**Product**
A motorised five-fingered prosthetic hand, left, adult size, on a free-standing demonstration pedestal.

**Who needs it and why**
University labs and technical schools teach prosthetics with dead models or borrowed clinical hands. They want a hand from our catalogue that students can run, load, knock and repair themselves.

**Targets**
- 100 a year; factory cost at most €1,800.
- Hand 170 to 210 mm from wrist to middle fingertip; palm at most 100 mm wide without the thumb.
- At most 370 mm tall with straight fingers; foot at most 110 mm across; at most 1.1 kg in all.
- Power grip: a 1.5 kg bottle of up to 88 mm, in any attitude.
- Each fingertip carries 0.4 kg. The index pad withstands 10 N and the thumb pad 12 N without giving way.
- Thumb, index and middle fingertips meet in a pinch.
- Full close within 2 s.
- The palm can be turned at least 150° toward the audience, and stays where it is put.

**Use and safety**
- Opened and closed at the pedestal, without a computer; pressing the controls must not tip it.
- A grip holds when power is lost. A trapped person can still pull any digit open with at most 40 N at its pad.
- A knocked digit gives way and works again.
- One action cuts power to all motors.

**Power**
- Own battery, 7.4 V nominal; 30 W at most.
- Two hours of showing, with one open-and-close every 15 s.
- Charges from our 15 V, 1 A adapter with a 5.5 × 2.1 mm plug.

**Environment and service**
- Dry rooms, 10 to 35 °C.
- A lab technician changes a finger in 15 minutes with hand tools.

**Open**
Layout, processes and suppliers.

The designer's answer:

**1. What a fingertip asks of its knuckle**

The middle finger is the worst case: 42 mm from knuckle to middle joint, 45 mm on to the tip, with the load on the pad 9 mm short of the tip. Its middle joint is driven from the knuckle (decision 4) and turns 1.54 times as fast when straight. The effective lever is therefore 78 + 1.54 × 36 = 133 mm.

- 0.4 kg needs 3.9 N × 0.133 m = 0.52 N m continuously.
- 10 N on an outstretched pad puts 1.33 N m on the knuckle, which must hold.
- 12 N on the thumb pad, at most 67 mm from the thumb's swing axis, puts 0.80 N m there.

**2. Motors in the palm, not in the stand**

Cords from motors in the pedestal would give a light hand. But the cords would have to cross the turning wrist, where they would twist and change their tension, and changing a finger would mean threading and tensioning a cord. So each finger carries its own drive, hanging into the palm.

An N20 gearmotor (10 × 12 mm, 150:1, 210 rpm) is cheap and fits the knuckle pitch of about 21 mm. I rate it at 0.059 N m. Straight on the knuckle it would press with only 0.059 / 0.133 = 0.44 N, so another stage is needed.

**3. A grip that stays, a finger that gives**

That stage is a single-start worm and a 24-tooth wheel, module 0.6. At 40% efficiency it gives 0.059 × 24 × 0.4 = 0.57 N m rated, and 1.08 N m at the 0.8 A current limit. The lead angle is 4.9°, so the worm locks without current. Spur gears would need a brake on every axis.

A locked worm would also trap a hand or break when knocked, so each wheel sits on a 12° steel cone. Four disc springs draw the cone in with 610 N over a washer. With greased friction near 0.1, it slips at 610 × 0.1 × (4.47 / sin 12° + 5.2) = 1.6 N m. That lies above the drive's peak and above the 1.33 N m load.

Worm and hubs are hardened 42CrMo4; the wheels are phosphor bronze. Peak tooth force is 1.08 / 0.0072 = 150 N. A 5 × 10 × 4 mm thrust bearing takes it in gripping and a flanged bronze bush in opening, so the motor shaft takes no thrust.

**4. Two joints from one motor**

Separate motors for the middle joints would make ten drives: 10 × 0.8 A × 6 V = 48 W, against 30 W allowed. Instead a crossed link of 1.2 mm spring steel runs from a fixed pin at the knuckle to the fingertip segment, and curls it as the knuckle bends.

**5. A thumb that meets two fingers**

The thumb needs swing and flexion, each with the same drive. The swing drive lies across the palm. No room is left there for the sixth, so it sits inside the thumb's outer segment and walks round a wheel fixed to the root. The swing axis leans 10° toward the middle finger, so that the thumb opposes index and middle together.

**6. Holding the drives true**

Nylon alone would let the drives creep out of line. A 3 mm aluminium plate carries five of them. Each finger's key slides into a slot, which also sets the fan of the ring finger (7°) and little finger (12.5°), and two M2.5 screws hold it from the back. This makes a finger with its drive one replaceable unit.

**7. A wrist turned by hand**

A seventh motor would take the total to 33.6 W. The hand turns instead on two 17 × 26 × 5 mm bearings, with seven notches 30° apart and a sprung latch. Pressing the latch, 136 mm above the table, takes up to 1.9 N against a spring of 0.35 mm wire; 0.45 mm wire would take 5.5 N, and 3 N tips the stand there. A pin between two lugs ends the turn at ±90°, so the cable in the 14 mm bore cannot wind up.

**8. A stand that stays put**

The upper button is 93 mm above the table and takes 2.5 N. With feet on a 45.5 mm radius, 0.9 kg tips at 0.9 × 9.81 × 45.5 / 93 = 4.3 N.

A gripped 88 mm bottle asks for more: its 1.5 kg hangs about 60 mm out from the column's axis. On a 94 mm foot, the feet would reach only 38.5 × cos 22.5° = 35.6 mm between two of them, and the bottle's 1.5 × 24.4 = 37 kg mm would beat the stand's 0.9 × 35.6 = 32 kg mm. The foot therefore measures 108 mm: its feet reach 45.5 × cos 22.5° = 42 mm, and the bottle's 1.5 × 18 = 27 kg mm meets 0.9 × 42 = 38 kg mm. A 6 mm steel disc in the foot supplies about 0.18 kg of the 0.9 kg; without it, only 30 kg mm would meet the bottle. The battery stands upright in the column: the 370 mm limit leaves the height for it, and the foot stays within 110 mm.

**9. Power and leads**

Six motors at 0.8 A and 6 V take 28.8 W. Two 18650 cells hold 7.4 V × 3.2 Ah = 23.7 Wh. A rocker switch cuts all drives. One 3.4 mm cable carries power and data up to the motor board. The thumb's 1.8 mm cable crosses both joint axes and is glued into a 1.7 mm groove on each of the three bodies that they join, so it bends at the axes and is hardly pulled.

**10. Nineteen nylon shapes without tools**

At €3,000 a mould, 19 different nylon pieces would cost €57,000, or €570 a hand over one year. That is nearly a third of the cost aim. Sintered PA12 needs no tools and allows the hollows, lanes and screw bosses inside the fingers and shells.

**Making**
- Shells, finger segments, latch and pedestal: sintered PA12; pivots reamed, finger sockets broached.
- Gear housings, motor plates, thumb core: milled 7075. Wrist plates: turned 6061.
- Chassis, links, base plate, clutch washers: laser-cut, then drilled, milled, reamed or broached.
- Worms and hubs: machined, hardened, ground. Wheels: turned, with throated teeth milled gap by gap.
- Shaped pads: moulded NBR. Strip pads: cut from sheet.
- Bought: gearmotors, encoders, bearings, disc springs, pins, screws, inserts, battery, buttons, switch, jack, connectors, printed label.

**Assembly and service**
1. Build each clutch, run it in for 50 turns, and set its slip with a torque key.
2. Build each finger on its housing: worm, bearings, motor, clutch, axle, base, link, tip.
3. Build the thumb into the palm shell, laying its cable in the grooves.
4. Screw chassis and palm shell to the frame, slide the fingers in from above, and fix them from the back.
5. Add the wrist hub and collar. Build bearings, wrist ring, latch and spring onto the lower wrist plate, then join the hand to it with a retaining ring.
6. Fit buttons, switch and jack, stick on the label, then fit the base with battery and main board from below.
7. Screw the wrist into the column, fit the motor board, plug in, and close the back shell.

To change a finger: six shell screws, one plug, two drive screws.

**Check against the brief**
- Hand length 187 mm (170 to 210), palm width 87 mm (at most 100): met.
- Height 332 mm (at most 370), foot 108 mm (at most 110): met.
- Mass: 0.92 to 1.02 kg by estimate; to be weighed.
- 1.5 kg bottle: missed at 88 mm. Palm down, I estimate only 12 N of hold against 14.7 N; about 16 N at 76 mm. Grippier pads must add at least 14.7 / 12 − 1 = 23%; stronger motors would overload the wheels. To be tested. An 88 mm bottle also stands about 60 mm out from the column's axis, beyond the feet. By sum the stand stays up even when the bottle hangs out between two feet: 27 kg mm meets 38 kg mm (decision 8). The 11 kg mm left allow only 11 × 9.81 / 106 = 1 N at the rocker switch, 106 mm up, so the column must still be held to press it while a bottle is gripped.
- 0.4 kg a fingertip: the weakest, the middle finger, gives 4.3 N against 3.9 N by sum. The margin is thin, and rests on the worm's 40% efficiency; to be tested.
- 10 N and 12 N on the pads: the drives hold by sum while the clutch slips at its set 1.6 N m; a worn clutch must be set again before it falls to 1.33 N m. On the straight index finger, 10 N also pulls the link with 10 × 36 / 2.1 = 170 N against a screw seated in nylon; the strength of that seat must be worked out before release.
- Three-finger pinch: the model has a pose for it, with the thumb swung 72° and the index and middle knuckles bent 55° and 57°; whether all three pads bear is to be tested.
- Full close: 90° at 52°/s is 1.7 s at no-load speed; to be tested. Missed for a pinch from fully open: the thumb first swings 81° in 1.6 s, and the fingers then bend 57° in 1.1 s, 2.7 s in all. The fingers must close while the thumb swings; how far they can do so without meeting it has to be worked out.
- Palm turn 180° (at least 150°), latched every 30°: met; the latch rests in its notch with only 1.3 N, and its hold on the palm is to be tested.
- Opened and closed at the pedestal: two buttons, read by the main board, need no computer; met by layout.
- Controls do not tip the stand: met at the buttons, 4.3 N against 2.5 N, and by sum at the wrist latch, 3 N against 1.9 N; to be tested at the rocker switch, where about 3.5 N tips it; missed there while a bottle is gripped, when 1 N can tip it and the column must be held. The switch must move to the column's front, 40 mm above the table, with the label beside it. A push there is directed away from the bottle, and it takes 0.9 × 9.81 × 45.5 / 40 = 10 N to tip the stand, and no less with a bottle; room among the leads has to be worked out.
- Grip without power: the worms lock by sum, at a greased friction near 0.1; to be tested with the hand shaken.
- Release: 12 to 35 N at the fingers, 29 N at the thumb's flexion, by estimate; to be tested. A bent thumb pulled sideways can need far more: at the fully bent pad, 12 mm from the axis, its swing takes 1.6 / 0.012 = 133 N. Once the fingers are open, the thumb can be unbent with the 29 N; its pad is then 67 mm from the axis, and the swing gives at 1.6 / 0.067 = 24 N. A label on the column, under the buttons, shows this order.
- Knocks: the clutches slip when a digit is knocked along its own motion; to be tested. Missed for a blow from the side, or backward on a fully open digit, which meets no clutch. Each digit needs a sprung seat that gives these ways too and springs back true, but stays firm in a full grip and under the 10 N and 12 N loads. Knuckles 19 mm wide on a 21 mm pitch leave it no room, so they must move apart within the 100 mm allowed for the palm; room and stiffness have to be worked out.
- One-action stop: met by the rocker switch, which carries the current of all six motors, 4.8 A at most against its rated 6 A.
- 7.4 V: met, 2 × 3.7 V. 30 W: the motors take 28.8 W at their current limit, and the boards' own losses come on top; to be tested. If these exceed the 1.2 W left, the motor board must cap the motors' total current. Charging: met by sum, 8.4 V × 1 A = 8.4 W from the adapter's 15 W, through a 5.5 × 2.1 mm jack.
- Two hours: 3.4 s of motion in 15 s at full power averages 6.8 W, or 3.5 h; to be tested.
- Dry rooms: suited, but the joints are unsealed. Temperature range: to be tested.
- Finger change in 15 minutes: to be tested.
- Cost: not costed; every piece must be priced against the €1,800 before release. One shared drive design, cheap gearmotors and untooled nylon serve it.

Still open:
- Wheel flanks reach the limit of worm bronze at peak torque and pass it briefly at a slip. They need a stronger bronze or a wider face, for which room has to be found, and then a life test.
- The 1.2 mm hoods over the knuckle wheels bend under a hard push until they touch the wheel. They must be thickened or ribbed, and the finger segments cut back to clear them.
To the buyer: the grippier pads, the sprung seats, the rocker switch's new place, the stronger wheels, the stiffer hoods and the quicker pinch are not in the model that follows yet. All six must be in before we ship a hand, because a falling stand or a dropped bottle can hurt someone, and some blows can still break a digit.

design.py (build123d, millimetres) builds the pieces and their assembly, and ends with product, the parts list, where each made piece names the folder of its shop programs. Its other words: bodies: what moves as one, the first standing still; joins: how the copies of a body hold; joints: a tree, each at 0 in the pose drawn; stops: copies that meet at the end of a range; loops: pins that close a linkage; couples: gears, screws, belts and cables; springs: their two ends; cables: drawn only; order: each copy with the way it comes from, and how far; show: about six seconds of the product at work; yearly: how many are made in a year; spec: the ratings, loads, sizes and flows of such a product; drives: what moves each axis; tools: tool points with their payload. Part 1 of 4:

FILE: design.py
"""Left prosthetic hand with six worm drives, on its demonstration pedestal."""

import math
from bisect import bisect
from functools import cache
from itertools import accumulate

from build123d import *


# ---- Pedestal
FOOT_R, FOOT_Z, RIM_TOP, NECK_R, CONE_TOP, NECK_TOP = 54, 0.5, 5, 34, 14, 22
COLUMN_R, COLUMN_WALL, COLUMN_TOP = 28.5, 3, 127.5
COLUMN_SCREW_Z, COLLAR_SCREW_Z, RING_SCREWS, HEAD_SINK, RADIAL_TAP = 121, 149.5, 8, 1.7, 5.6
PANEL_Y, PANEL_Z, PANEL_HIGH, PANEL_WALL = -25.3, 82.3, 47.5, 2.5
BUTTON_PITCH, BUTTON_THREAD, BUTTON_HEAD, BUTTON_TRAVEL = 21, 12, 15, 1.2
SERVICE_TURN, SERVICE_R, SERVICE_WALL, JACK_Z, SWITCH_Z = 118, 25, 2, 91, 106
BASE_R, BASE_Z, BASE_T, COVER_R, BASE_SCREW_R = 35, 4, 6, 50.5, 30.5
FEET_R, FEET_COUNT, RUBBER_FOOT_D = 45.5, 8, 8
LABEL_W, LABEL_Z, LABEL_T = 36, (28, 52), 0.2  # on the column's front, under the buttons
CELL_X, PACK_R, PACK_Y, PACK_HIGH, PACK_PAD, PAD_SQUEEZE = 9.3, 9.6, 10.5, 68, 3, 1  # two 18650 cells
CRADLE_WALL, CRADLE_EAR, CRADLE_EAR_T = 1.3, 24.5, 2.5
CABLE_D, GRIP_D, GRIP_MOUTH, GRIP_WALL, GRIP_HIGH = 3.4, 3.2, 2.7, 1.2, 3  # the wrist cable and the clips that relieve its plugs
CRADLE_GRIP, FRAME_GRIP = (-8.5, -8, 78.5), (0, 6, 152.5)
BOARD_T = 1.6
MAIN_W, MAIN_H, MAIN_Y, MAIN_Z = 40, 56, -3.6, 40
MAIN_HOLES = [(x, y) for x in (-16.5, 16.5) for y in (-24.5, 11.5)]

# ---- Wrist
LOWER_Z, LOWER_T, LOWER_R, TUBE_R, LIP_R = 118, 6, 25.25, 15, 12
HUB_D, WRIST_BEARING_D, WRIST_BEARING_W, WRIST_BEARING_Z = 17, 26, 5, 121  # 6803 bearings
BEARING_FIT = 0.01  # the wrist bearings' interference in their seat, and their play on the hub; the small bearings have half of it
CLIP_GROOVE_D, CLIP_GROOVE_W = 16.2, 1.1  # DIN 471
RING_TOP, RING_FLOOR, RING_BORE_R, RING_SCREW_R = 144.2, 132.7, 26, 20
INDEX_R, INDEX_Z, INDEX_TOP, KEEPER_R = 15, 133, 139, 18
NOTCH_W, NOTCH_DEEP, NOTCH_CORNER, NOTCH_STEP, NOTCH_TAPER, TOOTH_DEEP = 5, 3.2, 1.6, 30, 8, 1.3
UPPER_Z, UPPER_T, UPPER_R, UPPER_BORE, UPPER_MOUTH, MOUTH_DEEP = 146.5, 6, 26, 14, 24, 11  # the bore passes the wrist cable's plug
STOP_TURN, STOP_R, STOP_D, STOP_LUG, WRIST_RANGE = -22.5, 23, 3, 5, 90
FRAME_SCREW_R, FRAME_SCREW_TURNS = 21.3, (112.5, 157.5, 202.5, 247.5)
LATCH_W, LATCH_T, LATCH_FACE, LATCH_STOP, LATCH_TRAVEL, YOKE_R = 15.6, 5.6, -28.4, -24.2, 1.7, 18.4
YOKE_HALF, YOKE_SHOULDER, YOKE_BACK, YOKE_PLAY, LATCH_SPARE = 16.5, 15, 20, 0.15, 0.6
SPRING_D, SPRING_WIRE, SPRING_COILS, SPRING_Y, SPRING_FITTED, SPRING_FREE = 4.4, 0.35, 6, 18.5, 8, 12
COLLAR_R, COLLAR_Z, COLLAR_TOP = 31, 144.7, 159

# ---- Palm. Rows: z, half width, front y, back y, fullness of front and back, y of the widest line, height of the heel
PALM = [(COLLAR_TOP - 0.5, 28, -27.9, 27.9, 2, 2, 0, 0), (163, 30.3, -24, 26.2, 2.3, 2.3, 1, 0.5), (168, 33.8, -20.5, 23.7, 2.8, 2.7, 2.5, 1.5),
        (175, 37.7, -18.6, 21.9, 3.2, 3.2, 4, 3), (184, 40.7, -18, 21, 3.4, 3.6, 4, 3.5), (196, 42.6, -17, 20.7, 3.6, 3.7, 4, 3.5), (212, 43.3, -15.5, 20.2, 3.8, 3.8, 4, 3),
        (228, 43.2, -14.5, 18.7, 4, 4.1, 4, 2), (238, 42.6, -14, 17.3, 4, 4.2, 4, 1), (252, 41.2, -13.5, 14.7, 4, 4.2, 4, 0)]
BACK_PANEL = [(29, 157), (25, 163), (22.2, 168), (20.3, 175), (19.6, 184), (19.4, 196), (19, 212), (17.7, 228), (16.4, 238), (13.6, 254)]  # side view of the flat on the hand's back
SHELL_WALL, SEAM_Y, SEAM_GAP = 1.8, 5, 0.3
CREST_Y, CREST_Z, BROW_Y, BROW_Z, CREST_FALL = 6, 249.5, -14, 235.5, 6
SIDE_SCREWS = [(184, 36.5), (172, 31.3)]  # height, and x of the frame's face
SIDE_SCREW_Y, SIDE_BOSS = (0, 10), 2.3
BACK_SCREW_X, BACK_SCREW_Z, BACK_SCREW_Y = 21, 242.5, 11.3
PALM_SCREWS, PALM_SCREW_Y = [(-6.5, 189.6), (-6.5, 175), (-6.5, 167.7), (10.5, 167.7)], -16.4
VENT_Z, VENT_HIGH, VENT_W = 222.5, 19, 4.5
SIDE_PAD_AT, SIDE_PAD_W, SIDE_PAD_H, SIDE_PAD_T = (41, -1.5, 200), 10, 16.5, 3
CHASSIS_Y, CHASSIS_T = -2.7, 3
CHASSIS_SCREWS = [(-21, 161), (21, 161), (-22, 209.5), (14.7, 209.5)]
DRIVER_W, DRIVER_H, DRIVER_Y, DRIVER_Z, DRIVER_EAR, DRIVER_CORNER = 50, 26, 4, 177, 3, 2  # motor board
DRIVER_HOLES = [(-21.7, -9.7), (21.7, -9.7), (-12, 9.7)]

# ---- Worm drive. Its x is the joint's axis, y points to the worm, and the motor hangs along -z
# The throated wheel meets the worm along a line across its whole face. Its teeth carry 79 N at the rated torque, 149 N at the peak and 225 N when the clutch slips.
MODULE, PRESSURE, BACKLASH, WHEEL_W, TEETH, CENTRES = 0.6, 25, 0.08, 4.4, 24, 10.7
LEAD, PITCH_R = math.pi * MODULE, MODULE * TEETH / 2
WHEEL_R, TIP_CLEARANCE, ROOT_W = 8, 0.1, 0.4
WORM_R, WORM_TIP_D, WORM_ROOT_D, THREAD_Z, COLLAR_SPAN = CENTRES - PITCH_R, 8, 5.5, (-3, 3.2), (-6.8, -5.4)
WORM_BORE, SOCKET_Z, SOCKET_PILOT, PILOT_X, WORM_FLOAT = 3.04, (-10, -6.2), (2.5, -5.2), -0.25, 0.1  # the D-socket slides on the motor's shaft, which takes no thrust
WORM_SUNK = 0.3  # the worm ends below the face of the head, which is the stop of the open thumb
RADIAL_BEARING, THRUST_BEARING, SHIM = (5, 10, 3), (5, 10, 4), (8, 10, 0.2)  # MR105, F5-10M and the shim between them: bore, outside, width
HEAD_BUSH, HEAD_FLANGE = (2.5, 4), (5.5, 0.6)  # bore and outside; diameter and thickness
BLOCK_Z, BLOCK_X, BLOCK_Y, BLOCK_CORNER, HEAD_Z, HEAD_X, HEAD_Y = (-14, -8.4), 6.2, 6.5, 2, (4.4, 6.4), 3.4, 3.3
FORK_IN, FORK_OUT, FORK_FLOOR, FORK_TOP, LUG_BACK, POST_BACK = (-5.8, 6), (-7.3, 8.7), -9.4, 7.4, 9, CENTRES + 1.7  # a finger's two lugs, and the two posts under its head
SLOT_Y, CUTTER_R, WORM_ROOM_D = CENTRES - HEAD_Y, 1.5, 8.5
TAIL_T, TAIL_X, TAIL_END, TAIL_HOLES, KEY_X, KEY_HIGH = 4, 10.8, -30.5, [(8.2, -19.5), (8.2, -27.5)], (2.1, 5.3), 2.8
KEY_SLOT = KEY_X[1] - KEY_X[0] + 0.05
PLATE_T, PLATE_RELIEF, MOTOR_PILOT, MOTOR_SCREW_Y, MOTOR_SINK = 2.9, (8, 0.3), 4.05, 4.5, 0.5
EAR_X, EAR_W, EAR_THREAD, CORNER_SCREW, EAR_SCREW = 8.4, 3.4, 3.7, (4.5, 4.8), (-6.7, -4.8)  # the motor plate's screws, one from each side; both can be reached on a built digit
MOTOR_W, MOTOR_H, GEARBOX_L, MOTOR_L, ENCODER_L, SHAFT_D, SHAFT_L, SHAFT_FLAT = 10, 12, 9, 24, 4.4, 3, 10, 1  # N20 gearmotor; its shaft counts from the gearbox's face
MOTOR_Z = BLOCK_Z[0] - PLATE_T
MOTOR_END = MOTOR_Z - MOTOR_L - ENCODER_L
AXLE_D, AXLE_L, PIVOT_D, RUNNING, SLIP, PRESS, LEAD_IN = 3, 16, 2, 0.06, 0.02, 0.02, 0.3

# ---- Slip clutch in each wheel. Its z is the joint's axis, from the wheel's middle toward the cone's large end
# Four nested disc springs, 0.8 high when free, draw the hardened and ground cone into the wheel with 610 N. They work on the flat of their curve, so that the cone may wear by 0.035.
# Each clutch is run in for 50 turns, and its nut is then set to slip at 1.6 N m, which is 1.5 times the drive's peak.
CONE_D, CONE_ANGLE, HUB_BORE, HUB_SHOULDER = 8, 12, 3.04, 2.5
SQUARE, SQUARE_Z, HUB_THREAD, THREAD_END, HUB_END = 6.4, (-2.65, -1.85), (6, 0.5), -3.7, -5.75
WASHER_R, WASHER_T, DISC_SPRING, DISC_COUNT, DISC_CONE, CLUTCH_NUT = 6.3, 0.5, (6.2, 12.5, 0.35), 4, 0.11, (8, 1.5)
SPRINGS_Z = -WHEEL_W / 2 - WASHER_T
NUT_Z = SPRINGS_Z - DISC_COUNT * DISC_SPRING[2] - DISC_CONE

# ---- Fingers. Knuckle x and z, fan angle, length of the base segment, of the tip, and of the strip pad
FINGERS = {"Index": (-31, 245, 0, 35, 45, 14), "Middle": (-10, 245, 0, 42, 45, 20), "Ring": (11, 244, 7, 38, 42.5, 14), "Little": (31.5, 242.5, 12.5, 32, 34, 10)}
KNUCKLE_Y, FIST, KNUCKLE_RANGE, DRIVE_SHIFT = -3.7, 87, 90, -sum(FORK_OUT) / 2
FINGER_HALF, KNUCKLE_HALF, PALMAR, DORSAL, CHEEK_R, CHEEK_X, SHROUD, GAP = 8.3, 9.4, -6.5, 11.3, 7.3, 5.45, 5.7, 0.3
HOOD_IN, HOOD_T, HOOD_TIP = WHEEL_R + GAP, 1.2, -3
GUARD_R, GUARD_HALF, GUARD_TURNS = HOOD_IN + 0.8, 4, (125, 190)  # covers the wheel on the palm's side of the open finger
ARM_R, ARM_Y, ARM_L, ARM_T, NOSE_D = 6, (-3.6, SLOT_Y), 22, 2, 5  # the hub's arm, which carries the finger; its back edge is the stop of the open finger
ARM_X = (DRIVE_SHIFT + HUB_SHOULDER, DRIVE_SHIFT + HUB_SHOULDER + ARM_T)
RIB_X, RIB_Y, RIB_Z, ARM_THREAD, ARM_WALL = 6, 4.2, 13.5, 4.6, 2  # the arm's rib, which takes the finger's screw
END_HOLE_AT, END_HOLE_D = (4.2, 5.8), 3.3  # the two holes in the end of a base segment; the screw lies in the right one
END_RELIEF_Y = -0.8  # where the end of a base segment starts to slope toward the palm, clear of the bent tip
HOLLOW_Y = -2.7  # the palmar side of a base segment's hollow
TWIN_X, TWIN_D, TWIN_DEEP = 3.6, 1.8, 1.2  # the pairs of small holes on each side of a joint
LINK_X, LINK_T, LINK_W, LINK_EYES, LINK_HOLES = 3.95, 1.2, 3, (2.1, 2.3), (2.04, 2.5)  # at the knuckle and at the tip
ANCHOR, CRANK = (2.9, 4.3), (-2.9, 4.6)  # the link's pins, from the knuckle and from the middle joint
LINK_SEAT, LINK_NUT_X, LINK_NUT, TONGUE_R = 6.6, 1.5, (3, 6), 2.6
LINK_BOSS_D, LINK_BOSS_X = 6, 7.2  # the eye round the link's screw in the tip's cheek, which the link pulls toward the palm in a grip
LINK_SHOULDER, LINK_NECK, LINK_THREAD = (2.46, LINK_SEAT - LINK_NUT_X), (1.3, 1.4), (2, 2.6)  # diameters and lengths of the link's shoulder screw
LINK_HEAD, LINK_CROSS = (3.8, 1.3), (2.7, 1, 0.7)  # diameter and height; length, width and depth of the slots
STRIP_W, STRIP_T, STRIP_Z, STRIP_PROUD = 5.6, 2, 10, 0.8
TIP_PAD_L, TIP_PAD_Y, NAIL_L = 26, -3.9, 16
# Rows from the joint to the fingertip: z, half width, palmar y, dorsal y, fullness on each side
FINGERTIP = [(-53, 8.1, -5.7, 10, 2.9, 2.7), (-41, 8.2, -5.8, 10, 2.9, 2.7), (-30, 8.1, -6.2, 9.4, 2.8, 2.6), (-18, 7.8, -7, 7.6, 2.6, 2.6), (-9, 7.4, -7.7, 5.4, 2.5, 2.6),
             (-4.5, 6.7, -7.6, 3.8, 2.4, 2.5), (-2, 5.4, -6.6, 2.3, 2.3, 2.3), (-0.6, 3.5, -5.1, 0.7, 2.1, 2.1), (0, 1.3, -3.3, -1.1, 2, 2)]

# ---- Thumb
SWING_AT, SWING_LEAN, SWING_WORM, THUMB_TURN, SWING_RANGE = (-26.6, CHASSIS_Y - BLOCK_Y - CENTRES, 181), 10, 4.7, -76, (-9, 76)
ROOT_RISE, ROOT_HALF, SLEEVE_WALL, ROOT_MITRES = 7, (11.5, 12.25), 1.6, (-80, 131)
JOINT_X, JOINT_Z, THUMB_RISE, FLEX_RANGE, TIP_MITRES = 17, 6.3, 78, (-51, 17), (16, -120)
CUP_R, CUP_IN, CUP_TURN, CUP_TILT = 15.3, 13.5, -42, 15
SLEEVE_SCREW_AT, UNDER_SCREW_AT, TIP_SCREW_AT = (10, 1.8), 9, (8.1, -9.6)
SLEEVE_HOLE_AT, SLEEVE_HOLE_D = 6, 2.5  # on top of the sleeve; the swing's wheel is greased through it
SLEEVE_SLIDE, SLEEVE_LIFT, SLEEVE_NOTCH = 4, 1.1, 9.3  # the sleeve comes off this far straight, and is then lifted over the flexion's wheel
SWING_BUSH, SWING_FLANGE = (5, 6), (10, 0.5)  # bore and outside; diameter and thickness
SWING_LUGS, SWING_LUG_R, WEB_Y, WEB_TOP = ((-5.6, -2.6), (-13.8, -11.3)), 5, 9.5, -0.5  # the swing's fork, in the frame of its drive
FOOT_SCREWS, FOOT_DOWELS, DOWEL, DOWEL_DEEP = [(-11, -10.8), (-7.7, -4.2)], [(-11.7, -6.9), (-6.8, -11)], (2, 6), 4.5
FLEX_FORK, FLEX_LUG_R, FLEX_EAR_Y, FLEX_RAIL_END, TIP_THREAD = 5.8, 3.2, (0.6, CENTRES + 1), 2.5, 5
TENON, TENON_D, CROSS_PIN = 4.6, 6, (2, 8)  # the square of the flexion hub and the pin of the swing shaft
HEEL_R, HEEL_END, CORE_HALF, CORE_BACK, CORE_FLATS, CORE_THREAD, SWING_GUARD_TURN = 4.5, 4, 5.6, 8, (9.1, 10.1), 4.4, 127
# The thumb's cable crosses the axis of each joint, where it only bends, and is pressed and glued into a groove on each body. Grooves: turn about the joint, start and end
THUMB_CABLE_D, GROOVE_W, GROOVE_FLOOR = 1.8, 1.7, 7.3
FLEX_GROOVE, CORE_GROOVE, SWING_GROOVE = (-71, 8, 15), (-122, 6, 9), (-17, 6.2, 9.4)
THUMB_PAD_EDGE, THUMB_SEAM = ((0.5, -45), (6.9, -66)), ((14, -51), (20, -49))
THUMB = [(-68, 1.5, 11, 13.4, 2, 2), (-67.3, 3.7, 8.4, 15.2, 2.1, 2.1), (-65.3, 5.8, 5, 16.8, 2.2, 2.3), (-62, 7.3, 2, 17.9, 2.3, 2.5), (-56, 8.4, -0.4, 18.5, 2.4, 2.7), (-44, 9.3, -1.4, 19.1, 2.5, 2.9),
         (-24, 10.6, -3, 19.6, 2.6, 2.8), (-9, 11.4, -5.8, 19, 2.8, 2.9), (0, 11.3, -6.2, 18.7, 2.8, 3.1), (8, 11, -5.8, 18.6, 2.8, 3.1)]

# ---- Plugs. Name: ways, pitch, socket's width, depth and height, how far the plug stands out
PLUGS = {"Motor": (6, 1, 8, 4.2, 2.9, 2), "Wrist": (6, 1.5, 13.5, 6, 2, 2), "Hand": (6, 2.5, 17.4, 7, 6.1, 2), "Battery": (5, 2.5, 14.9, 7, 6.1, 2),
         "Switch": (4, 2.5, 12.4, 7, 6.1, 2), "Button": (2, 2.5, 7.4, 7, 6.1, 2), "Charge": (2, 1.25, 5.7, 4.1, 4.2, 2)}
# Where each socket's mouth lies on its board, and its turn; at 0 it opens toward +y
DRIVER_EDGE = DRIVER_H / 2 - 0.7
DRIVER_SOCKETS = {"Motor": [*[(x, DRIVER_EDGE, 0) for x in (22.5, 10, -4, -20.5)], *[(x, -DRIVER_EDGE, 180) for x in (-12.8, 12.8)]], "Wrist": [(0, -DRIVER_EDGE, 180)]}
MAIN_SOCKETS = {kind: [(x, y, 0) for x in xs] for y, row in ((MAIN_H / 2, {"Hand": [-8.5], "Switch": [10]}), (-10, {"Battery": [-12], "Charge": [7.9], "Button": [0.2, 15.6]})) for kind, xs in row.items()}

CUT, KEEP, FLOOR = Mode.SUBTRACT, Mode.INTERSECT, (Align.CENTER, Align.CENTER, Align.MIN)


# ======== Features that many pieces use

def sin(degrees):
    return math.sin(math.radians(degrees))


def cos(degrees):
    return math.cos(math.radians(degrees))


def polar(r, degrees, about=(0, 0)):
    return (about[0] + r * cos(degrees), about[1] + r * sin(degrees))


def facing(at, way):
    """A place whose z points along way."""
    return Plane(at, z_dir=way).location


def radial(r, turn, z):
    """A place on the column, turn degrees from the front, whose z points outward and whose y points up."""
    return Rot(0, 0, turn) * Pos(0, -r, z) * Rot(90, 0, 0)


def block(x0, x1, y0, y1, z0, z1, mode=Mode.ADD, at=Location()):
    add(Solid.make_box(abs(x1 - x0), y1 - y0, z1 - z0, Plane((min(x0, x1), y0, z0))).moved(at), mode=mode)


def bore(places, d, z0, z1, mode=CUT):
    """A round hole, or with Mode.ADD a boss, from z0 to z1 of each place."""
    add([Solid.make_cylinder(d / 2, z1 - z0, Plane((0, 0, z0))).moved(p) for p in places], mode=mode)


def taper(places, d0, d1, z0, z1, mode=CUT):
    add([Solid.make_cone(d0 / 2, d1 / 2, z1 - z0, Plane((0, 0, z0))).moved(p) for p in places], mode=mode)


def countersink(places, d, head, depth):
    bore(places, d, -depth, 0)
    taper(places, d, head + 0.1, -(head + 0.1 - d) / 2, 0)


def lead_in(places, d):
    """Chamfers the mouth of a hole that enters at z = 0 of each place and runs along its -z."""
    taper(places, d, d + 2 * LEAD_IN, -LEAD_IN, 0)


def insert_hole(places, d, length, clear):
    """Seat of a heat-set insert, with room for the screw's tip behind it."""
    bore(places, d + 1, -length, 0)
    bore(places, d + 0.4, -length - clear, -length)
    lead_in(places, d + 1)


def cable_grip(at, root, turn):
    """An open ring that the wrist cable snaps into, on an arm that reaches to y = root. With turn 0 its mouth faces -y."""
    place = Pos(*at) * Rot(0, 0, turn)
    block(at[0] - 2, at[0] + 2, at[1], root, at[2], at[2] + GRIP_HIGH)
    bore([place], GRIP_D + 2 * GRIP_WALL, 0, GRIP_HIGH, Mode.ADD)
    bore([place], GRIP_D, 0, GRIP_HIGH)
    block(-GRIP_MOUTH / 2, GRIP_MOUTH / 2, -GRIP_D, 0, 0, GRIP_HIGH, CUT, place)


def outline(*corners, mode=Mode.ADD):
    """A polygon in the open sketch; a third number rounds that corner."""
    face = Face(Wire.make_polygon([c[:2] for c in corners]))
    for corner in corners:
        if len(corner) > 2:
            face = face.fillet_2d(corner[2], [face.vertices().sort_by_distance((*corner[:2], 0))[0]])
    add(face, mode=mode)


def turned(*corners, mode=Mode.ADD):
    """A body of revolution about z through corners (r, z)."""
    with BuildSketch(Plane.XZ) as half:
        outline(*corners)
    revolve(half.sketch, Axis.Z, mode=mode)


def along_x(x, y, z):
    return facing((x, y, z), (1, 0, 0))


def section(z, half, y0, y1, n0, n1, mid, heel):
    """A closed curve at height z. n: 2 an ellipse, 3 full, 6 nearly square. The heel swells the front toward +x."""
    points = []
    for quarter, (reach, n) in enumerate([(y0 - mid, n0), (y1 - mid, n1), (y1 - mid, n1), (y0 - mid, n0)]):
        fine = []
        for k in range(201):
            turn = 90 * (quarter - 1 + k / 200)
            u, v = math.copysign(round(abs(cos(turn)), 12) ** (2 / n), cos(turn)), round(abs(sin(turn)), 12) ** (2 / n)
            swell = heel * v * math.exp(-((u - 0.76) / 0.22) ** 2) * (quarter == 0)
            fine.append(Vector(half * u, mid + reach * v - swell, z))
        run = [0, *accumulate((b - a).length for a, b in zip(fine, fine[1:]))]
        count = 10 if half > 20 else 5
        for s in (run[-1] * k / count for k in range(count)):
            i = bisect(run, s) - 1
            points.append(fine[i] + (fine[i + 1] - fine[i]) * ((s - run[i]) / (run[i + 1] - run[i])))
    points = points[count:] + points[:count]
    return Wire([Edge.make_spline(points, periodic=True, parameters=list(range(len(points) + 1)))])


def sculpted(rows, count):
    """A smooth solid along z through rows, lofted at even steps on curves that never overshoot them."""
    rows = [r if len(r) == 8 else (*r, (r[2] + r[3]) / 2, 0) for r in rows]
    steps = [math.hypot(b[0] - a[0], max(abs(v - u) for u, v in zip(a[1:4], b[1:4]))) for a, b in zip(rows, rows[1:])]
    rates = [[(v - u) / h for u, v in zip(a, b)] for a, b, h in zip(rows, rows[1:], steps)]
    slopes = [rates[0], *([2 * p * q / (p + q) if p * q > 0 else 0 for p, q in zip(a, b)] for a, b in zip(rates, rates[1:])), rates[-1]]
    wires = []
    for i in range(count):
        s, k = i * sum(steps) / (count - 1), 0
        while k < len(steps) - 1 and s > steps[k]:
            s, k = s - steps[k], k + 1
        t, h = s / steps[k], steps[k]
        wires.append(section(*[(1 + 2 * t) * (1 - t) ** 2 * a + t * (1 - t) ** 2 * h * p + t * t * (3 - 2 * t) * b + t * t * (t - 1) * h * q
                               for a, b, p, q in zip(rows[k], rows[k + 1], slopes[k], slopes[k + 1])]))
    return Solid.make_loft(wires)


# ======== Places

HERE = [Location()]
COLUMN_SEATS = [radial(COLUMN_R - HEAD_SINK, 360 / RING_SCREWS * (k + 0.5), COLUMN_SCREW_Z) for k in range(RING_SCREWS)]
COLLAR_SEATS = [radial(COLLAR_R - HEAD_SINK, 360 / RING_SCREWS * k, COLLAR_SCREW_Z) for k in range(RING_SCREWS)]
BUTTON_SEATS = [radial(-PANEL_Y, 0, PANEL_Z + side * BUTTON_PITCH / 2) for side in (1, -1)]
JACK_SEAT, SWITCH_SEAT = radial(SERVICE_R, SERVICE_TURN, JACK_Z), radial(SERVICE_R, SERVICE_TURN, SWITCH_Z)
BASE_TOP = BASE_Z + BASE_T
PACK_Z = BASE_TOP + PACK_PAD - PAD_SQUEEZE
BASE_HOLES = [polar(BASE_SCREW_R, 45 + 90 * k) for k in range(4)]
CRADLE_HOLES = [(side * CRADLE_EAR, PACK_Y) for side in (-1, 1)]
BASE_SEATS = [facing((*p, FOOT_Z), (0, 0, -1)) for p in BASE_HOLES]
BASE_INSERTS = [facing((*p, BASE_TOP), (0, 0, -1)) for p in BASE_HOLES]
CRADLE_SEATS = [Pos(*p, BASE_TOP + CRADLE_EAR_T) for p in CRADLE_HOLES]
FEET = [Pos(*polar(FEET_R, 360 / FEET_COUNT * k), 3) for k in range(FEET_COUNT)]
MAIN_BOARD = Plane((0, MAIN_Y, MAIN_Z), x_dir=(1, 0, 0), z_dir=(0, -1, 0)).location
DRIVER_BOARD = Plane((0, DRIVER_Y, DRIVER_Z), x_dir=(-1, 0, 0), z_dir=(0, 1, 0)).location
MAIN_POSTS, DRIVER_POSTS = [MAIN_BOARD * Pos(*p) for p in MAIN_HOLES], [DRIVER_BOARD * Pos(*p) for p in DRIVER_HOLES]
LOWER_TOP, UPPER_TOP, CHASSIS_BACK = LOWER_Z + LOWER_T, UPPER_Z + UPPER_T, CHASSIS_Y + CHASSIS_T
RING_HOLES = [polar(RING_SCREW_R, 45 + 90 * k) for k in range(4)]
RING_SEATS = [Pos(*p, LOWER_TOP + 3.5) for p in RING_HOLES]
FRAME_HOLES = [polar(FRAME_SCREW_R, turn - 90) for turn in FRAME_SCREW_TURNS]
FRAME_SEATS, FRAME_INSERTS = ([facing((*p, z), (0, 0, -1)) for p in FRAME_HOLES] for z in (UPPER_Z, UPPER_TOP))
STOP_AT = polar(STOP_R, STOP_TURN - 90)
LATCH_MID = INDEX_Z + LATCH_T / 2
CHASSIS_SEATS, CHASSIS_INSERTS = ([facing((x, y, z), (0, -1, 0)) for x, z in CHASSIS_SCREWS] for y in (CHASSIS_Y, CHASSIS_BACK))
FRONT_SIDES, BACK_SIDES = ([facing((side * x, y, z), (side, 0, 0)) for side in (-1, 1) for z, x in SIDE_SCREWS] for y in SIDE_SCREW_Y)
BACK_TOPS = [facing((side * BACK_SCREW_X, BACK_SCREW_Y, BACK_SCREW_Z), (0, 1, 0)) for side in (-1, 1)]
SHELL_INSERTS = FRONT_SIDES + BACK_SIDES + BACK_TOPS
PALM_SEATS = [facing((x, PALM_SCREW_Y, z), (0, -1, 0)) for x, z in PALM_SCREWS]
SIDE_PAD = Plane(SIDE_PAD_AT, x_dir=(0, 1, 0), z_dir=(1, 0, 0)).location

KNUCKLE = {name: Pos(x, KNUCKLE_Y, z) * Rot(0, fan, 0) for name, (x, z, fan, *_) in FINGERS.items()}
PROXIMAL = {name: at * Rot(FIST, 0, 0) for name, at in KNUCKLE.items()}
SWING_AXIS = Pos(*SWING_AT) * Rot(0, SWING_LEAN, 0)  # it leans toward the middle finger, so that the thumb opposes index and middle together
ROOT = SWING_AXIS * Rot(0, 0, THUMB_TURN - 90)
ROOT_AXIS = Plane((0, 0, 0), x_dir=(0, 1, 0), z_dir=(cos(ROOT_RISE), 0, sin(ROOT_RISE)))
JOINT = Plane((JOINT_X, 0, JOINT_Z), x_dir=(0, 1, 0), z_dir=(-cos(THUMB_RISE), 0, -sin(THUMB_RISE))).location
SWING = SWING_AXIS * Plane((0, 0, SWING_WORM), x_dir=(0, 0, 1), z_dir=(-1, 0, 0)).location
FLEX = ROOT * JOINT
HEEL_Z = (SWING_WORM + SWING_LUGS[1][1] + SWING_FLANGE[1] + 0.05, SWING_WORM + SWING_LUGS[0][0] - SWING_FLANGE[1] - 0.05)
CROSS_PIN_Z = sum(HEEL_Z) / 2
CORE_TAPS = [*[facing((SLEEVE_SCREW_AT[0], side * CORE_FLATS[0], SLEEVE_SCREW_AT[1]), (0, side, 0)) for side in (1, -1)],
             ROOT_AXIS.location * facing((0, -CORE_FLATS[1], UNDER_SCREW_AT), (0, -1, 0))]
SLEEVE_SEATS = [p * Pos(0, 0, 1.6) for p in CORE_TAPS]
TIP_TAPS = [facing((side * EAR_X, *TIP_SCREW_AT), (side, 0, 0)) for side in (1, -1)]
TIP_SEATS = [p * Pos(0, 0, 1.2) for p in TIP_TAPS]
LINK_NUT_SEAT = facing((LINK_NUT_X - LINK_NUT[1], *CRANK), (-1, 0, 0))
ARM_TAP = Pos(*END_HOLE_AT, ARM_L)
ARM_SEAT = ARM_TAP * Pos(0, 0, ARM_WALL)
HUB_IN_FINGER = Pos(DRIVE_SHIFT, 0, 0) * Rot(90, 0, 0) * Plane.YZ.location
BUSH_SEATS = [facing((SWING_LUGS[0][0], 0, 0), (-1, 0, 0)), along_x(SWING_LUGS[1][1], 0, 0)]
# The floor of each groove for the thumb's cable, with x along it, away from the joint
FLEX_CLAMP = Plane.YZ.offset(GROOVE_FLOOR).location * Rot(0, 0, FLEX_GROOVE[0])
CORE_CLAMP = Pos(JOINT_X, GROOVE_FLOOR, JOINT_Z) * Rot(-90, 0, -CORE_GROOVE[0])
SWING_CLAMP = Plane.YZ.offset(SWING_LUGS[1][0]).location * Rot(180, 0, -SWING_GROOVE[0])

# Each drive: its frame, and how far the wheel is turned in it
DRIVES = {**{name: (at * Pos(DRIVE_SHIFT, 0, 0), 90 + FIST) for name, at in KNUCKLE.items()}, "Swing": (SWING, THUMB_TURN - 180), "Flex": (FLEX, THUMB_RISE - 90)}
WORM = {name: at * Pos(0, CENTRES, 0) for name, (at, _) in DRIVES.items()}
ROTOR = {name: WORM[name] * Rot(0, 0, (-90 - TEETH * turn) % 360) for name, (_, turn) in DRIVES.items()}
WHEEL = {name: at * Rot(turn, 0, 0) * Plane.YZ.location * Rot(180 * (name == "Swing"), 0, 0) for name, (at, turn) in DRIVES.items()}
CORNER_SEAT, EAR_SEAT = Pos(*CORNER_SCREW, BLOCK_Z[1]), facing((*EAR_SCREW, MOTOR_Z), (0, 0, -1))
TAIL_FACE = CHASSIS_Y - KNUCKLE_Y
TAIL_Y = TAIL_FACE - TAIL_T
TAIL_TAPS = [facing((x, TAIL_FACE, z), (0, 1, 0)) for x, z in TAIL_HOLES]
TAIL_SEATS = [DRIVES[name][0] * p * Pos(0, 0, CHASSIS_T) for name in FINGERS for p in TAIL_TAPS]
FOOT_TAPS, FOOT_PINS = ([facing((x, CENTRES + BLOCK_Y, z), (0, 1, 0)) for x, z in holes] for holes in (FOOT_SCREWS, FOOT_DOWELS))
SWING_SEATS, DOWEL_SEATS = ([SWING * p * Pos(0, 0, CHASSIS_T) for p in holes] for holes in (FOOT_TAPS, FOOT_PINS))


def link_length(name):
    return math.dist(ANCHOR, (CRANK[0], FINGERS[name][3] + CRANK[1]))


def middle_bend(name, flex):
    """How far the link bends the middle joint when the knuckle is bent by flex."""
    y = ANCHOR[0] * cos(flex) + ANCHOR[1] * sin(flex)
    z = ANCHOR[1] * cos(flex) - ANCHOR[0] * sin(flex) - FINGERS[name][3]
    span, arm = math.hypot(y, z), math.hypot(*CRANK)
    inside = math.acos((span ** 2 + arm ** 2 - link_length(name) ** 2) / (2 * span * arm))
    return math.degrees(math.atan2(z, y) - inside - math.atan2(CRANK[1], CRANK[0])) % 360


DISTAL = {name: PROXIMAL[name] * Pos(0, 0, FINGERS[name][3]) * Rot(middle_bend(name, FIST), 0, 0) for name in FINGERS}


def point(at, *xyz):
    return (at * Pos(*xyz)).position


def way(at, *xyz):
    return (point(at, *xyz) - at.position).normalized()


def link_place(name):
    start, end = point(KNUCKLE[name], LINK_X, *ANCHOR), point(DISTAL[name], LINK_X, *CRANK)
    return Plane(start, x_dir=end - start, z_dir=way(KNUCKLE[name], 1, 0, 0)).location


def socket_place(board, x, y, turn):
    return board * Pos(x, y, BOARD_T) * Rot(0, 0, turn)


SOCKETS = {kind: [socket_place(board, *s) for s in spots] for board, kinds in ((DRIVER_BOARD, DRIVER_SOCKETS), (MAIN_BOARD, MAIN_SOCKETS)) for kind, spots in kinds.items()}


# ======== Pedestal

def make_pedestal():
    inside = COLUMN_R - COLUMN_WALL
    with BuildPart() as pedestal:
        turned((COVER_R + 0.3, FOOT_Z), (FOOT_R, FOOT_Z, 0.6), (FOOT_R, RIM_TOP, 1), (NECK_R, CONE_TOP), (NECK_R, NECK_TOP, 0.6), (COLUMN_R, NECK_TOP), (COLUMN_R, COLUMN_TOP),
               (inside + 0.5, COLUMN_TOP), (inside, COLUMN_TOP - 0.5), (inside, LOWER_Z), (inside - 1.5, LOWER_Z), (inside - 1.5, LOWER_Z - 2), (inside + 0.5, LOWER_Z - 4),
               (inside + 0.5, NECK_TOP - 3), (NECK_R - 2.5, NECK_TOP - 3), (NECK_R - 2.5, CONE_TOP - 1.3), (BASE_R + 0.4, BASE_TOP + 0.3), (BASE_R + 0.4, BASE_Z), (COVER_R + 0.3, BASE_Z))
        bore(BASE_INSERTS, 6.6, BASE_TOP - NECK_TOP + 2, 0, Mode.ADD)
        insert_hole(BASE_INSERTS, 3, 5, 2.5)
        # Flat for the buttons
        block(-13.5, 13.5, PANEL_Y + 0.2, PANEL_Y + PANEL_WALL, PANEL_Z - PANEL_HIGH / 2 - 1, PANEL_Z + PANEL_HIGH / 2 + 1)
        block(-11, 11, PANEL_Y - 1, PANEL_Y + 1, PANEL_Z - PANEL_HIGH / 2 - 1, PANEL_Z + PANEL_HIGH / 2 + 1)
        with BuildSketch(Plane.YZ):
            with Locations((PANEL_Y - 5, PANEL_Z)):
                RectangleRounded(10, PANEL_HIGH, 3.4)
        extrude(amount=20, both=True, mode=CUT)
        bore(BUTTON_SEATS, BUTTON_THREAD + 0.3, -5, 1)
        # Pocket for the switch and the jack
        service = radial(SERVICE_R, SERVICE_TURN, 0)
        block(-8.5, 8.5, JACK_Z - 9, SWITCH_Z + 10.5, -SERVICE_WALL, 1.5, at=service)
        with BuildSketch(Plane(service * Pos(0, (JACK_Z + SWITCH_Z) / 2 + 1, 0))):
            RectangleRounded(12, SWITCH_Z - JACK_Z + 15, 1.5)
        extrude(amount=5, mode=CUT)
        bore([JACK_SEAT], 8.3, -5, 1)
        block(-4.35, 4.35, -6.85, 6.85, -5, 1, CUT, SWITCH_SEAT)
        bore(COLUMN_SEATS, 2.3, -3, 0)
        bore(COLUMN_SEATS, 4.4, 0, 3)
    return pedestal.part


def make_base_cover():
    with BuildPart() as cover:
        turned((0, FOOT_Z), (COVER_R, FOOT_Z), (COVER_R, BASE_Z - 0.5), (COVER_R - 0.5, BASE_Z), (0, BASE_Z))
        bore(HERE, 44, 2, BASE_Z)
        countersink(BASE_SEATS, 3.4, 6.7, 4)
        bore(FEET, RUBBER_FOOT_D + 0.3, -3, 0)
    return cover.part


def make_base_plate():  # carries the battery and steadies the pedestal
    with BuildPart() as plate:
        Cylinder(BASE_R, BASE_T, align=FLOOR)
        bore([Pos(*p) for p in BASE_HOLES], 3.4, 0, BASE_T)
        bore([Pos(*p) for p in CRADLE_HOLES], 3, 0, BASE_T)
    return plate.part


def pack_section(r, z0, z1, y=0, mode=Mode.ADD):
    with BuildSketch(Plane((0, y, z0))) as cells:
        SlotCenterToCenter(2 * CELL_X, 2 * r)
    extrude(cells.sketch, z1 - z0, mode=mode)


def make_battery_cradle():
    top = PACK_Z + PACK_HIGH
    with BuildPart() as cradle:
        pack_section(PACK_R + GAP + CRADLE_WALL, BASE_TOP, top + 1.5, PACK_Y)
        with BuildSketch(Plane((0, PACK_Y, BASE_TOP))):
            SlotCenterToCenter(2 * CRADLE_EAR, 7)
        extrude(amount=CRADLE_EAR_T)
        bore(MAIN_POSTS, 6, -9, 0, Mode.ADD)
        cable_grip(CRADLE_GRIP, PACK_Y - PACK_R, 0)
        pack_section(PACK_R + GAP, BASE_TOP, top, PACK_Y, CUT)
        bore(CRADLE_SEATS, 3.4, -CRADLE_EAR_T, 0)
        insert_hole(MAIN_POSTS, 2, 4, 1)
        with BuildSketch(Plane((0, PACK_Y, top))):
            SlotOverall(30, 9)
        extrude(amount=2, mode=CUT)
        with BuildSketch(Plane.XZ):
            with Locations((0, (BASE_TOP + top) / 2)):
                RectangleRounded(16, 48, 5)
        extrude(amount=30, both=True, mode=CUT)
    return cradle.part


def make_battery():
    with BuildPart() as pack:
        pack_section(PACK_R, 0, PACK_HIGH)
        chamfer(pack.faces().filter_by(Plane.XY).edges(), 0.8)
    return pack.part


def make_battery_pad():
    with BuildPart() as pad:
        pack_section(PACK_R - 0.6, 0, PACK_PAD)
    return pad.part


def make_main_board():
    with BuildPart() as board:
        with BuildSketch():
            RectangleRounded(MAIN_W, MAIN_H, 1)
        extrude(amount=BOARD_T)
        bore([Pos(*p) for p in MAIN_HOLES], 2.2, 0, BOARD_T)
    return board.part


def driver_corners():
    w, h = DRIVER_W / 2, DRIVER_H / 2
    half = [(w - DRIVER_CORNER, -h), (w, DRIVER_CORNER - h), (w, 3), (w + DRIVER_EAR, 3 + DRIVER_EAR), (w + DRIVER_EAR, h)]
    return [*half, *[(-x, y) for x, y in half[::-1]]]


def make_motor_board():
    with BuildPart() as board:
        with BuildSketch():
            outline(*driver_corners())
        extrude(amount=BOARD_T)
        bore([Pos(*p) for p in DRIVER_HOLES], 2.2, 0, BOARD_T)
    return board.part


# ======== Wrist

def radial_taps(seats, seat_r, r):
    bore(seats, 2, r - seat_r - RADIAL_TAP, 0)
    bore(seats, 1.6, r - seat_r - RADIAL_TAP - 0.8, 0)


def lower_plate_corners():
    """Outside and inside of the half section, both from the top."""
    seat, top = (WRIST_BEARING_D - BEARING_FIT) / 2, WRIST_BEARING_Z + 2 * WRIST_BEARING_W
    return ([(TUBE_R - 0.5, top), (TUBE_R, top - 0.5), (TUBE_R, LOWER_TOP), (LOWER_R - 0.3, LOWER_TOP), (LOWER_R, LOWER_TOP - 0.3), (LOWER_R, LOWER_Z + 0.5), (LOWER_R - 0.5, LOWER_Z)],
            [(seat + 0.4, top), (seat, top - 0.4), (seat, WRIST_BEARING_Z), (LIP_R, WRIST_BEARING_Z), (LIP_R, LOWER_Z)])


def make_lower_wrist_plate():
    outside, inside = lower_plate_corners()
    with BuildPart() as plate:
        turned(*outside, *inside[::-1])
        radial_taps(COLUMN_SEATS, COLUMN_R - HEAD_SINK, LOWER_R)
        bore([Pos(*p) for p in RING_HOLES], 2.5, LOWER_Z, LOWER_TOP)
    return plate.part


def upper_plate_corners():
    """Outside of the half section from the hub's end, and the cable's way from the top."""
    hub, way, shoulder, floor = (HUB_D - BEARING_FIT) / 2, UPPER_BORE / 2, WRIST_BEARING_Z + 2 * WRIST_BEARING_W, UPPER_TOP - MOUTH_DEEP
    return ([(hub - 0.5, LOWER_Z), (hub, LOWER_Z + 0.5), (hub, shoulder), (hub + 1.3, shoulder), (hub + 1.3, INDEX_Z), (INDEX_R, INDEX_Z), (INDEX_R, INDEX_TOP), (KEEPER_R, INDEX_TOP),
             (KEEPER_R, UPPER_Z), (UPPER_R - 0.5, UPPER_Z), (UPPER_R, UPPER_Z + 0.5), (UPPER_R, UPPER_TOP)],
            [(UPPER_MOUTH / 2 + 0.5, UPPER_TOP), (UPPER_MOUTH / 2, UPPER_TOP - 0.5), (UPPER_MOUTH / 2, floor), (way + 1, floor), (way, floor - 1), (way, LOWER_Z + LEAD_IN), (way + LEAD_IN, LOWER_Z)])


def wedge_corners(deep, corner, beyond=3):
    """A notch of the wrist, or the tooth that the spring seats in it, on +y."""
    half = [(NOTCH_W / 2 + out * math.tan(math.radians(NOTCH_TAPER)), INDEX_R + out, *r) for out, *r in ((-deep, corner), (beyond,))]
    return [*half, *[(-x, *rest) for x, *rest in half[::-1]]]


def make_upper_wrist_plate():
    outside, inside = upper_plate_corners()
    with BuildSketch() as notch:
        outline(*wedge_corners(NOTCH_DEEP, NOTCH_CORNER))
    with BuildPart() as plate:
        turned(*outside, *inside)
        turned((CLIP_GROOVE_D / 2, WRIST_BEARING_Z), (HUB_D, WRIST_BEARING_Z), (HUB_D, WRIST_BEARING_Z - CLIP_GROOVE_W), (CLIP_GROOVE_D / 2, WRIST_BEARING_Z - CLIP_GROOVE_W), mode=CUT)
        with BuildSketch(Plane.XY.offset(INDEX_Z)):
            with PolarLocations(0, 2 * WRIST_RANGE // NOTCH_STEP + 1, -WRIST_RANGE, 2 * WRIST_RANGE, endpoint=True):
                add(notch.sketch)
        extrude(amount=INDEX_TOP - INDEX_Z, mode=CUT)
        radial_taps(COLLAR_SEATS, COLLAR_R - HEAD_SINK, UPPER_R)
        countersink(FRAME_SEATS, 2.9, 5.6, UPPER_T)
        bore([Pos(*STOP_AT)], STOP_D - PRESS, UPPER_Z, UPPER_TOP)
    return plate.part


def make_wrist_ring():
    top, window, spigot, seam = WRIST_BEARING_Z + 2 * WRIST_BEARING_W, LATCH_W / 2 + GAP, COLUMN_R - COLUMN_WALL - GAP, COLUMN_TOP + GAP
    with BuildPart() as ring:
        turned((TUBE_R + GAP + 0.4, LOWER_TOP), (spigot - 0.5, LOWER_TOP), (spigot, LOWER_TOP + 0.5), (spigot, seam), (COLUMN_R - 0.2, seam), (COLUMN_R, seam + 0.2), (COLUMN_R, RING_TOP),
               (RING_BORE_R, RING_TOP), (RING_BORE_R, RING_FLOOR), (LIP_R, RING_FLOOR), (LIP_R, top + GAP), (TUBE_R + GAP, top + GAP), (TUBE_R + GAP, LOWER_TOP + 0.4))
        # Guides, front stop and spring seat of the latch
        for side in (-1, 1):
            block(side * (YOKE_R + GAP), side * (RING_BORE_R + 0.5), -7, 7, RING_FLOOR - 1, INDEX_TOP)
            block(side * (YOKE_HALF + YOKE_PLAY), side * 20.5, YOKE_SHOULDER - 2.8, YOKE_SHOULDER + 4, RING_FLOOR - 1, INDEX_TOP)
            block(side * 20, side * 23.5, 6, YOKE_SHOULDER, RING_FLOOR - 1, INDEX_TOP)
        block(-12, 12, -25.5, LATCH_STOP, RING_FLOOR - 1, INDEX_TOP + 1.1)
        block(-10, 10, -26.3, LATCH_STOP, RING_FLOOR - 1, INDEX_TOP + 1.1)
        block(-4, 4, SPRING_Y + SPRING_FITTED - 1.2, RING_BORE_R + 1, RING_FLOOR - 1, INDEX_TOP + 1)
        bore([facing((0, SPRING_Y + SPRING_FITTED, LATCH_MID), (0, -1, 0))], SPRING_D + 0.5, 0, 2)
        # Lugs that end the turn
        for side in (-1, 1):
            block(side * STOP_D / 2, side * (STOP_D / 2 + STOP_LUG), -RING_BORE_R - 0.5, -STOP_R + 1.8, RING_FLOOR - 1, RING_TOP, at=Rot(0, 0, STOP_TURN + side * WRIST_RANGE))
        bore([along_x(0, -COLUMN_R - 10.1, LATCH_MID)], 24, -15, 15)
        block(-window, window, -30, LATCH_STOP + 0.1, RING_FLOOR, INDEX_Z + LATCH_T + GAP, CUT)
        bore(RING_SEATS, 2.9, -4, 0)
        bore(RING_SEATS, 5, 0, RING_FLOOR - LOWER_TOP - 3.5)
    return ring.part


def make_latch():
    shoulder = LATCH_STOP + LATCH_SPARE
    with BuildPart() as latch:
        with BuildSketch():
            with Locations((0, -LATCH_TRAVEL / 2)):
                SlotCenterToCenter(LATCH_TRAVEL, 2 * YOKE_R, rotation=90)
            outline((-9, -17), (-9, shoulder), (-LATCH_W / 2, shoulder), (-LATCH_W / 2, LATCH_FACE, 0.8), (LATCH_W / 2, LATCH_FACE, 0.8), (LATCH_W / 2, shoulder), (9, shoulder), (9, -17))
            outline((-YOKE_HALF, 0), (YOKE_HALF, 0), (YOKE_HALF, YOKE_SHOULDER, 1), (7, YOKE_BACK), (-7, YOKE_BACK), (-YOKE_HALF, YOKE_SHOULDER, 1))
            with Locations((0, -LATCH_TRAVEL / 2 + GAP)):
                SlotCenterToCenter(LATCH_TRAVEL, 2 * (INDEX_R + GAP), rotation=90, mode=CUT)
            outline(*wedge_corners(TOOTH_DEEP, 0.2))  # the tooth
        extrude(amount=LATCH_T)
        with BuildSketch(Plane.YZ):
            outline((LATCH_FACE, 0, 0.7), (30, 0), (30, LATCH_T), (LATCH_FACE, LATCH_T, 0.7))
        extrude(amount=25, both=True, mode=KEEP)
        # Seat and peg of the spring
        block(-SPRING_D / 2 - GAP, SPRING_D / 2 + GAP, SPRING_Y, YOKE_BACK, 0, LATCH_T, CUT)
        bore([facing((0, SPRING_Y, LATCH_T / 2), (0, 1, 0))], SPRING_D - 2 * SPRING_WIRE - 2 * GAP, 0, YOKE_BACK - SPRING_Y, Mode.ADD)
    return latch.part


def make_latch_spring():
    with BuildPart() as spring:
        Cylinder(SPRING_D / 2, SPRING_FITTED, align=FLOOR)
        bore(HERE, SPRING_D - 2 * SPRING_WIRE, 0, SPRING_FITTED)
    return spring.part

def make_collar():
    inside = UPPER_R + 0.25
    with BuildPart() as collar:
        turned((inside, COLLAR_Z), (COLLAR_R, COLLAR_Z, 0.5), (COLLAR_R, COLLAR_TOP, 0.5), (inside + 0.5, COLLAR_TOP), (inside, COLLAR_TOP - 0.5))
        bore(COLLAR_SEATS, 2.3, -4, 0)
        bore(COLLAR_SEATS, 4.4, 0, 3)
    return collar.part


# ======== Worm drives

def bearing_block(front, *corner):
    """What all gear housings have: the block for the worm's bearings, its ear, and the head."""
    back = CENTRES + BLOCK_Y
    with BuildSketch(Plane.XY.offset(BLOCK_Z[0])) as plan:
        outline((-BLOCK_X, front), (BLOCK_X, front), (BLOCK_X, back, *corner), (-BLOCK_X, back, *corner))
    extrude(plan.sketch, BLOCK_Z[1] - BLOCK_Z[0])
    block(-EAR_X, 0, CENTRES - BLOCK_Y, CENTRES - BLOCK_Y + EAR_W, *BLOCK_Z)
    block(-HEAD_X, HEAD_X, SLOT_Y, CENTRES + HEAD_Y, *HEAD_Z)


def housing_holes():
    foot, head = (facing((0, CENTRES, z), (0, 0, -1)) for z in (BLOCK_Z[0], HEAD_Z[0]))
    worm, seat, bush = Pos(0, CENTRES, 0), RADIAL_BEARING[1] - BEARING_FIT / 2, HEAD_BUSH[1]
    bore([worm], seat, BLOCK_Z[0], COLLAR_SPAN[0] + GAP)
    bore([worm], WORM_ROOM_D, BLOCK_Z[1], HEAD_Z[0])
    bore([worm], bush, HEAD_Z[0], FORK_TOP)
    lead_in([foot], seat)
    taper([head], bush, bush + 2 * LEAD_IN, -0.2, 0)
    bore([worm * Pos(*CORNER_SCREW)], 1.8, *BLOCK_Z)
    bore([worm * Pos(*EAR_SCREW, BLOCK_Z[0])], 1.6, 0, EAR_THREAD)


def side_view(x0, x1, *corners, mode=Mode.ADD):
    """A prism from x0 to x1 through corners (y, z)."""
    with BuildSketch(Plane.YZ.offset(x0)) as side:
        outline(*corners)
    extrude(side.sketch, x1 - x0, dir=(1, 0, 0), mode=mode)


def cable_groove(at, start, end):
    block(start - 2, end + 2, -GROOVE_W / 2, GROOVE_W / 2, 0, THUMB_CABLE_D, CUT, at)


def finger_housing_body():
    z0, z1 = BLOCK_Z
    with BuildPart() as body:
        bearing_block(TAIL_Y, BLOCK_CORNER)
        side_view(*FORK_OUT, (TAIL_Y, z0), (LUG_BACK, z0), (LUG_BACK, FORK_TOP), (1.2, FORK_TOP, 3), (TAIL_Y, 1.5, 3))
        block(-BLOCK_X, BLOCK_X, SLOT_Y, POST_BACK, z1, FORK_TOP)
        block(-HEAD_X, HEAD_X, SLOT_Y, CENTRES + HEAD_Y, HEAD_Z[1], FORK_TOP)
        block(*FORK_IN, TAIL_Y, SLOT_Y, FORK_FLOOR, FORK_TOP, CUT)
        # The tail, and its key, which sets the finger's fan in a slot of the chassis
        side_view(-HEAD_X, BLOCK_X, (TAIL_Y, TAIL_END), (TAIL_FACE, TAIL_END), (TAIL_FACE, z0, CUTTER_R), (SLOT_Y, z0), (SLOT_Y, FORK_FLOOR), (TAIL_Y, FORK_FLOOR))
        block(BLOCK_X, TAIL_X, TAIL_Y, TAIL_FACE, TAIL_END, z0)
        block(*KEY_X, TAIL_FACE, TAIL_FACE + KEY_HIGH, TAIL_END, z0 - 2 * CUTTER_R - 0.2)
    return body.part


def axle_holes(left, right):
    """The axle slips through the left lug and is tight in the right one."""
    bore([along_x(0, 0, 0)], AXLE_D + SLIP, left, 0)
    bore([along_x(0, 0, 0)], AXLE_D - PRESS, 0, right)
    lead_in([facing((left, 0, 0), (-1, 0, 0))], AXLE_D + SLIP)


def make_finger_housing():
    with BuildPart() as housing:
        add(finger_housing_body())
        housing_holes()
        axle_holes(*FORK_OUT)
        bore([along_x(0, *ANCHOR)], PIVOT_D - PRESS, 0, FORK_OUT[1])
        lead_in([along_x(FORK_OUT[1], *ANCHOR)], PIVOT_D - PRESS)
        bore(TAIL_TAPS, 2.5, -TAIL_T, 0)
    return housing.part


def swing_housing_body():
    (z0, z1), front, back, r = BLOCK_Z, CENTRES - BLOCK_Y, CENTRES + BLOCK_Y, SWING_LUG_R
    upper, lower = SWING_LUGS
    with BuildPart() as body:
        bearing_block(front)
        for x0, x1 in SWING_LUGS:
            bore([along_x(0, 0, 0)], 2 * r, x0, x1, Mode.ADD)
        side_view(*upper, (0, -r), (front, -r, 2), (front, z0), (back, z0), (back, WEB_TOP), (CENTRES + HEAD_Y, HEAD_Z[0]), (CENTRES + HEAD_Y, HEAD_Z[1]), (SLOT_Y, HEAD_Z[1]), (0, r))
        side_view(*lower, (0, -r), (WEB_Y, -r, 3), (WEB_Y, z0), (back, z0), (back, WEB_TOP - 6), polar(r, 60))
        block(lower[1], upper[0], WEB_Y, back, z0, WEB_TOP)
        block(-EAR_X, 0, front, WEB_Y, z0, z1)
        block(0, BLOCK_X, WEB_Y, POST_BACK, z1, HEAD_Z[1])  # the post under the head's other side
        block(*SWING_GROOVE[1:], -2.1, 2.1, 0, THUMB_CABLE_D, at=SWING_CLAMP)
    return body.part


def make_swing_housing():
    with BuildPart() as housing:
        add(swing_housing_body())
        housing_holes()
        bore([along_x(0, 0, 0)], SWING_BUSH[1], SWING_LUGS[1][0], 0)
        cable_groove(SWING_CLAMP, *SWING_GROOVE[1:])
        bore(FOOT_TAPS, 3, WEB_Y - CENTRES - BLOCK_Y, 0)
        bore(FOOT_PINS, DOWEL[0] + SLIP, -DOWEL_DEEP, 0)
        lead_in(FOOT_PINS, DOWEL[0] + SLIP)
    return housing.part


def flex_lug_corners(grow=0.0):
    (front, back), r = FLEX_EAR_Y, FLEX_LUG_R + grow
    return [polar(r, 205), (front - grow, BLOCK_Z[1]), (front - grow, BLOCK_Z[0]), (back, BLOCK_Z[0]), (back, FLEX_RAIL_END), polar(r, 86)]


def thumb_housing_body():
    with BuildPart() as body:
        bearing_block(CENTRES - BLOCK_Y, BLOCK_CORNER)
        bore([along_x(0, 0, 0)], 2 * FLEX_LUG_R, -EAR_X, EAR_X, Mode.ADD)
        side_view(-EAR_X, EAR_X, *flex_lug_corners())
        block(GAP - FLEX_FORK, FLEX_FORK - GAP, SLOT_Y, FLEX_EAR_Y[1], BLOCK_Z[1], HEAD_Z[1])
        block(-FLEX_FORK, FLEX_FORK, -5, SLOT_Y, BLOCK_Z[1], HEAD_Z[1], CUT)
        for at in (FLEX_CLAMP, FLEX_CLAMP * Pos(0, 0, -2 * GROOVE_FLOOR - THUMB_CABLE_D)):  # the lugs are thinner inside the sleeve, where the cable bends
            block(-6, FLEX_GROOVE[1], -6, 4.4, 0, THUMB_CABLE_D, CUT, at)
        side_view(-HEAD_X, HEAD_X, (CENTRES + HEAD_Y, HEAD_Z[0]), (CENTRES + HEAD_Y, HEAD_Z[1]), (CENTRES + HEAD_Y - 0.6, HEAD_Z[1]), mode=CUT)
    return body.part


def make_thumb_housing():
    with BuildPart() as housing:
        add(thumb_housing_body())
        housing_holes()
        axle_holes(-GROOVE_FLOOR, GROOVE_FLOOR)
        cable_groove(FLEX_CLAMP, *FLEX_GROOVE[1:])
        bore(TIP_TAPS, 2, -TIP_THREAD, 0)
    return housing.part


def motor_plate_corners():
    return [(-EAR_X, -BLOCK_Y, 1), (BLOCK_X, -BLOCK_Y, BLOCK_CORNER), (BLOCK_X, BLOCK_Y, BLOCK_CORNER), (-BLOCK_X, BLOCK_Y, BLOCK_CORNER), (-BLOCK_X, EAR_W - BLOCK_Y + 2, 3), (-EAR_X, EAR_W - BLOCK_Y, 1)]
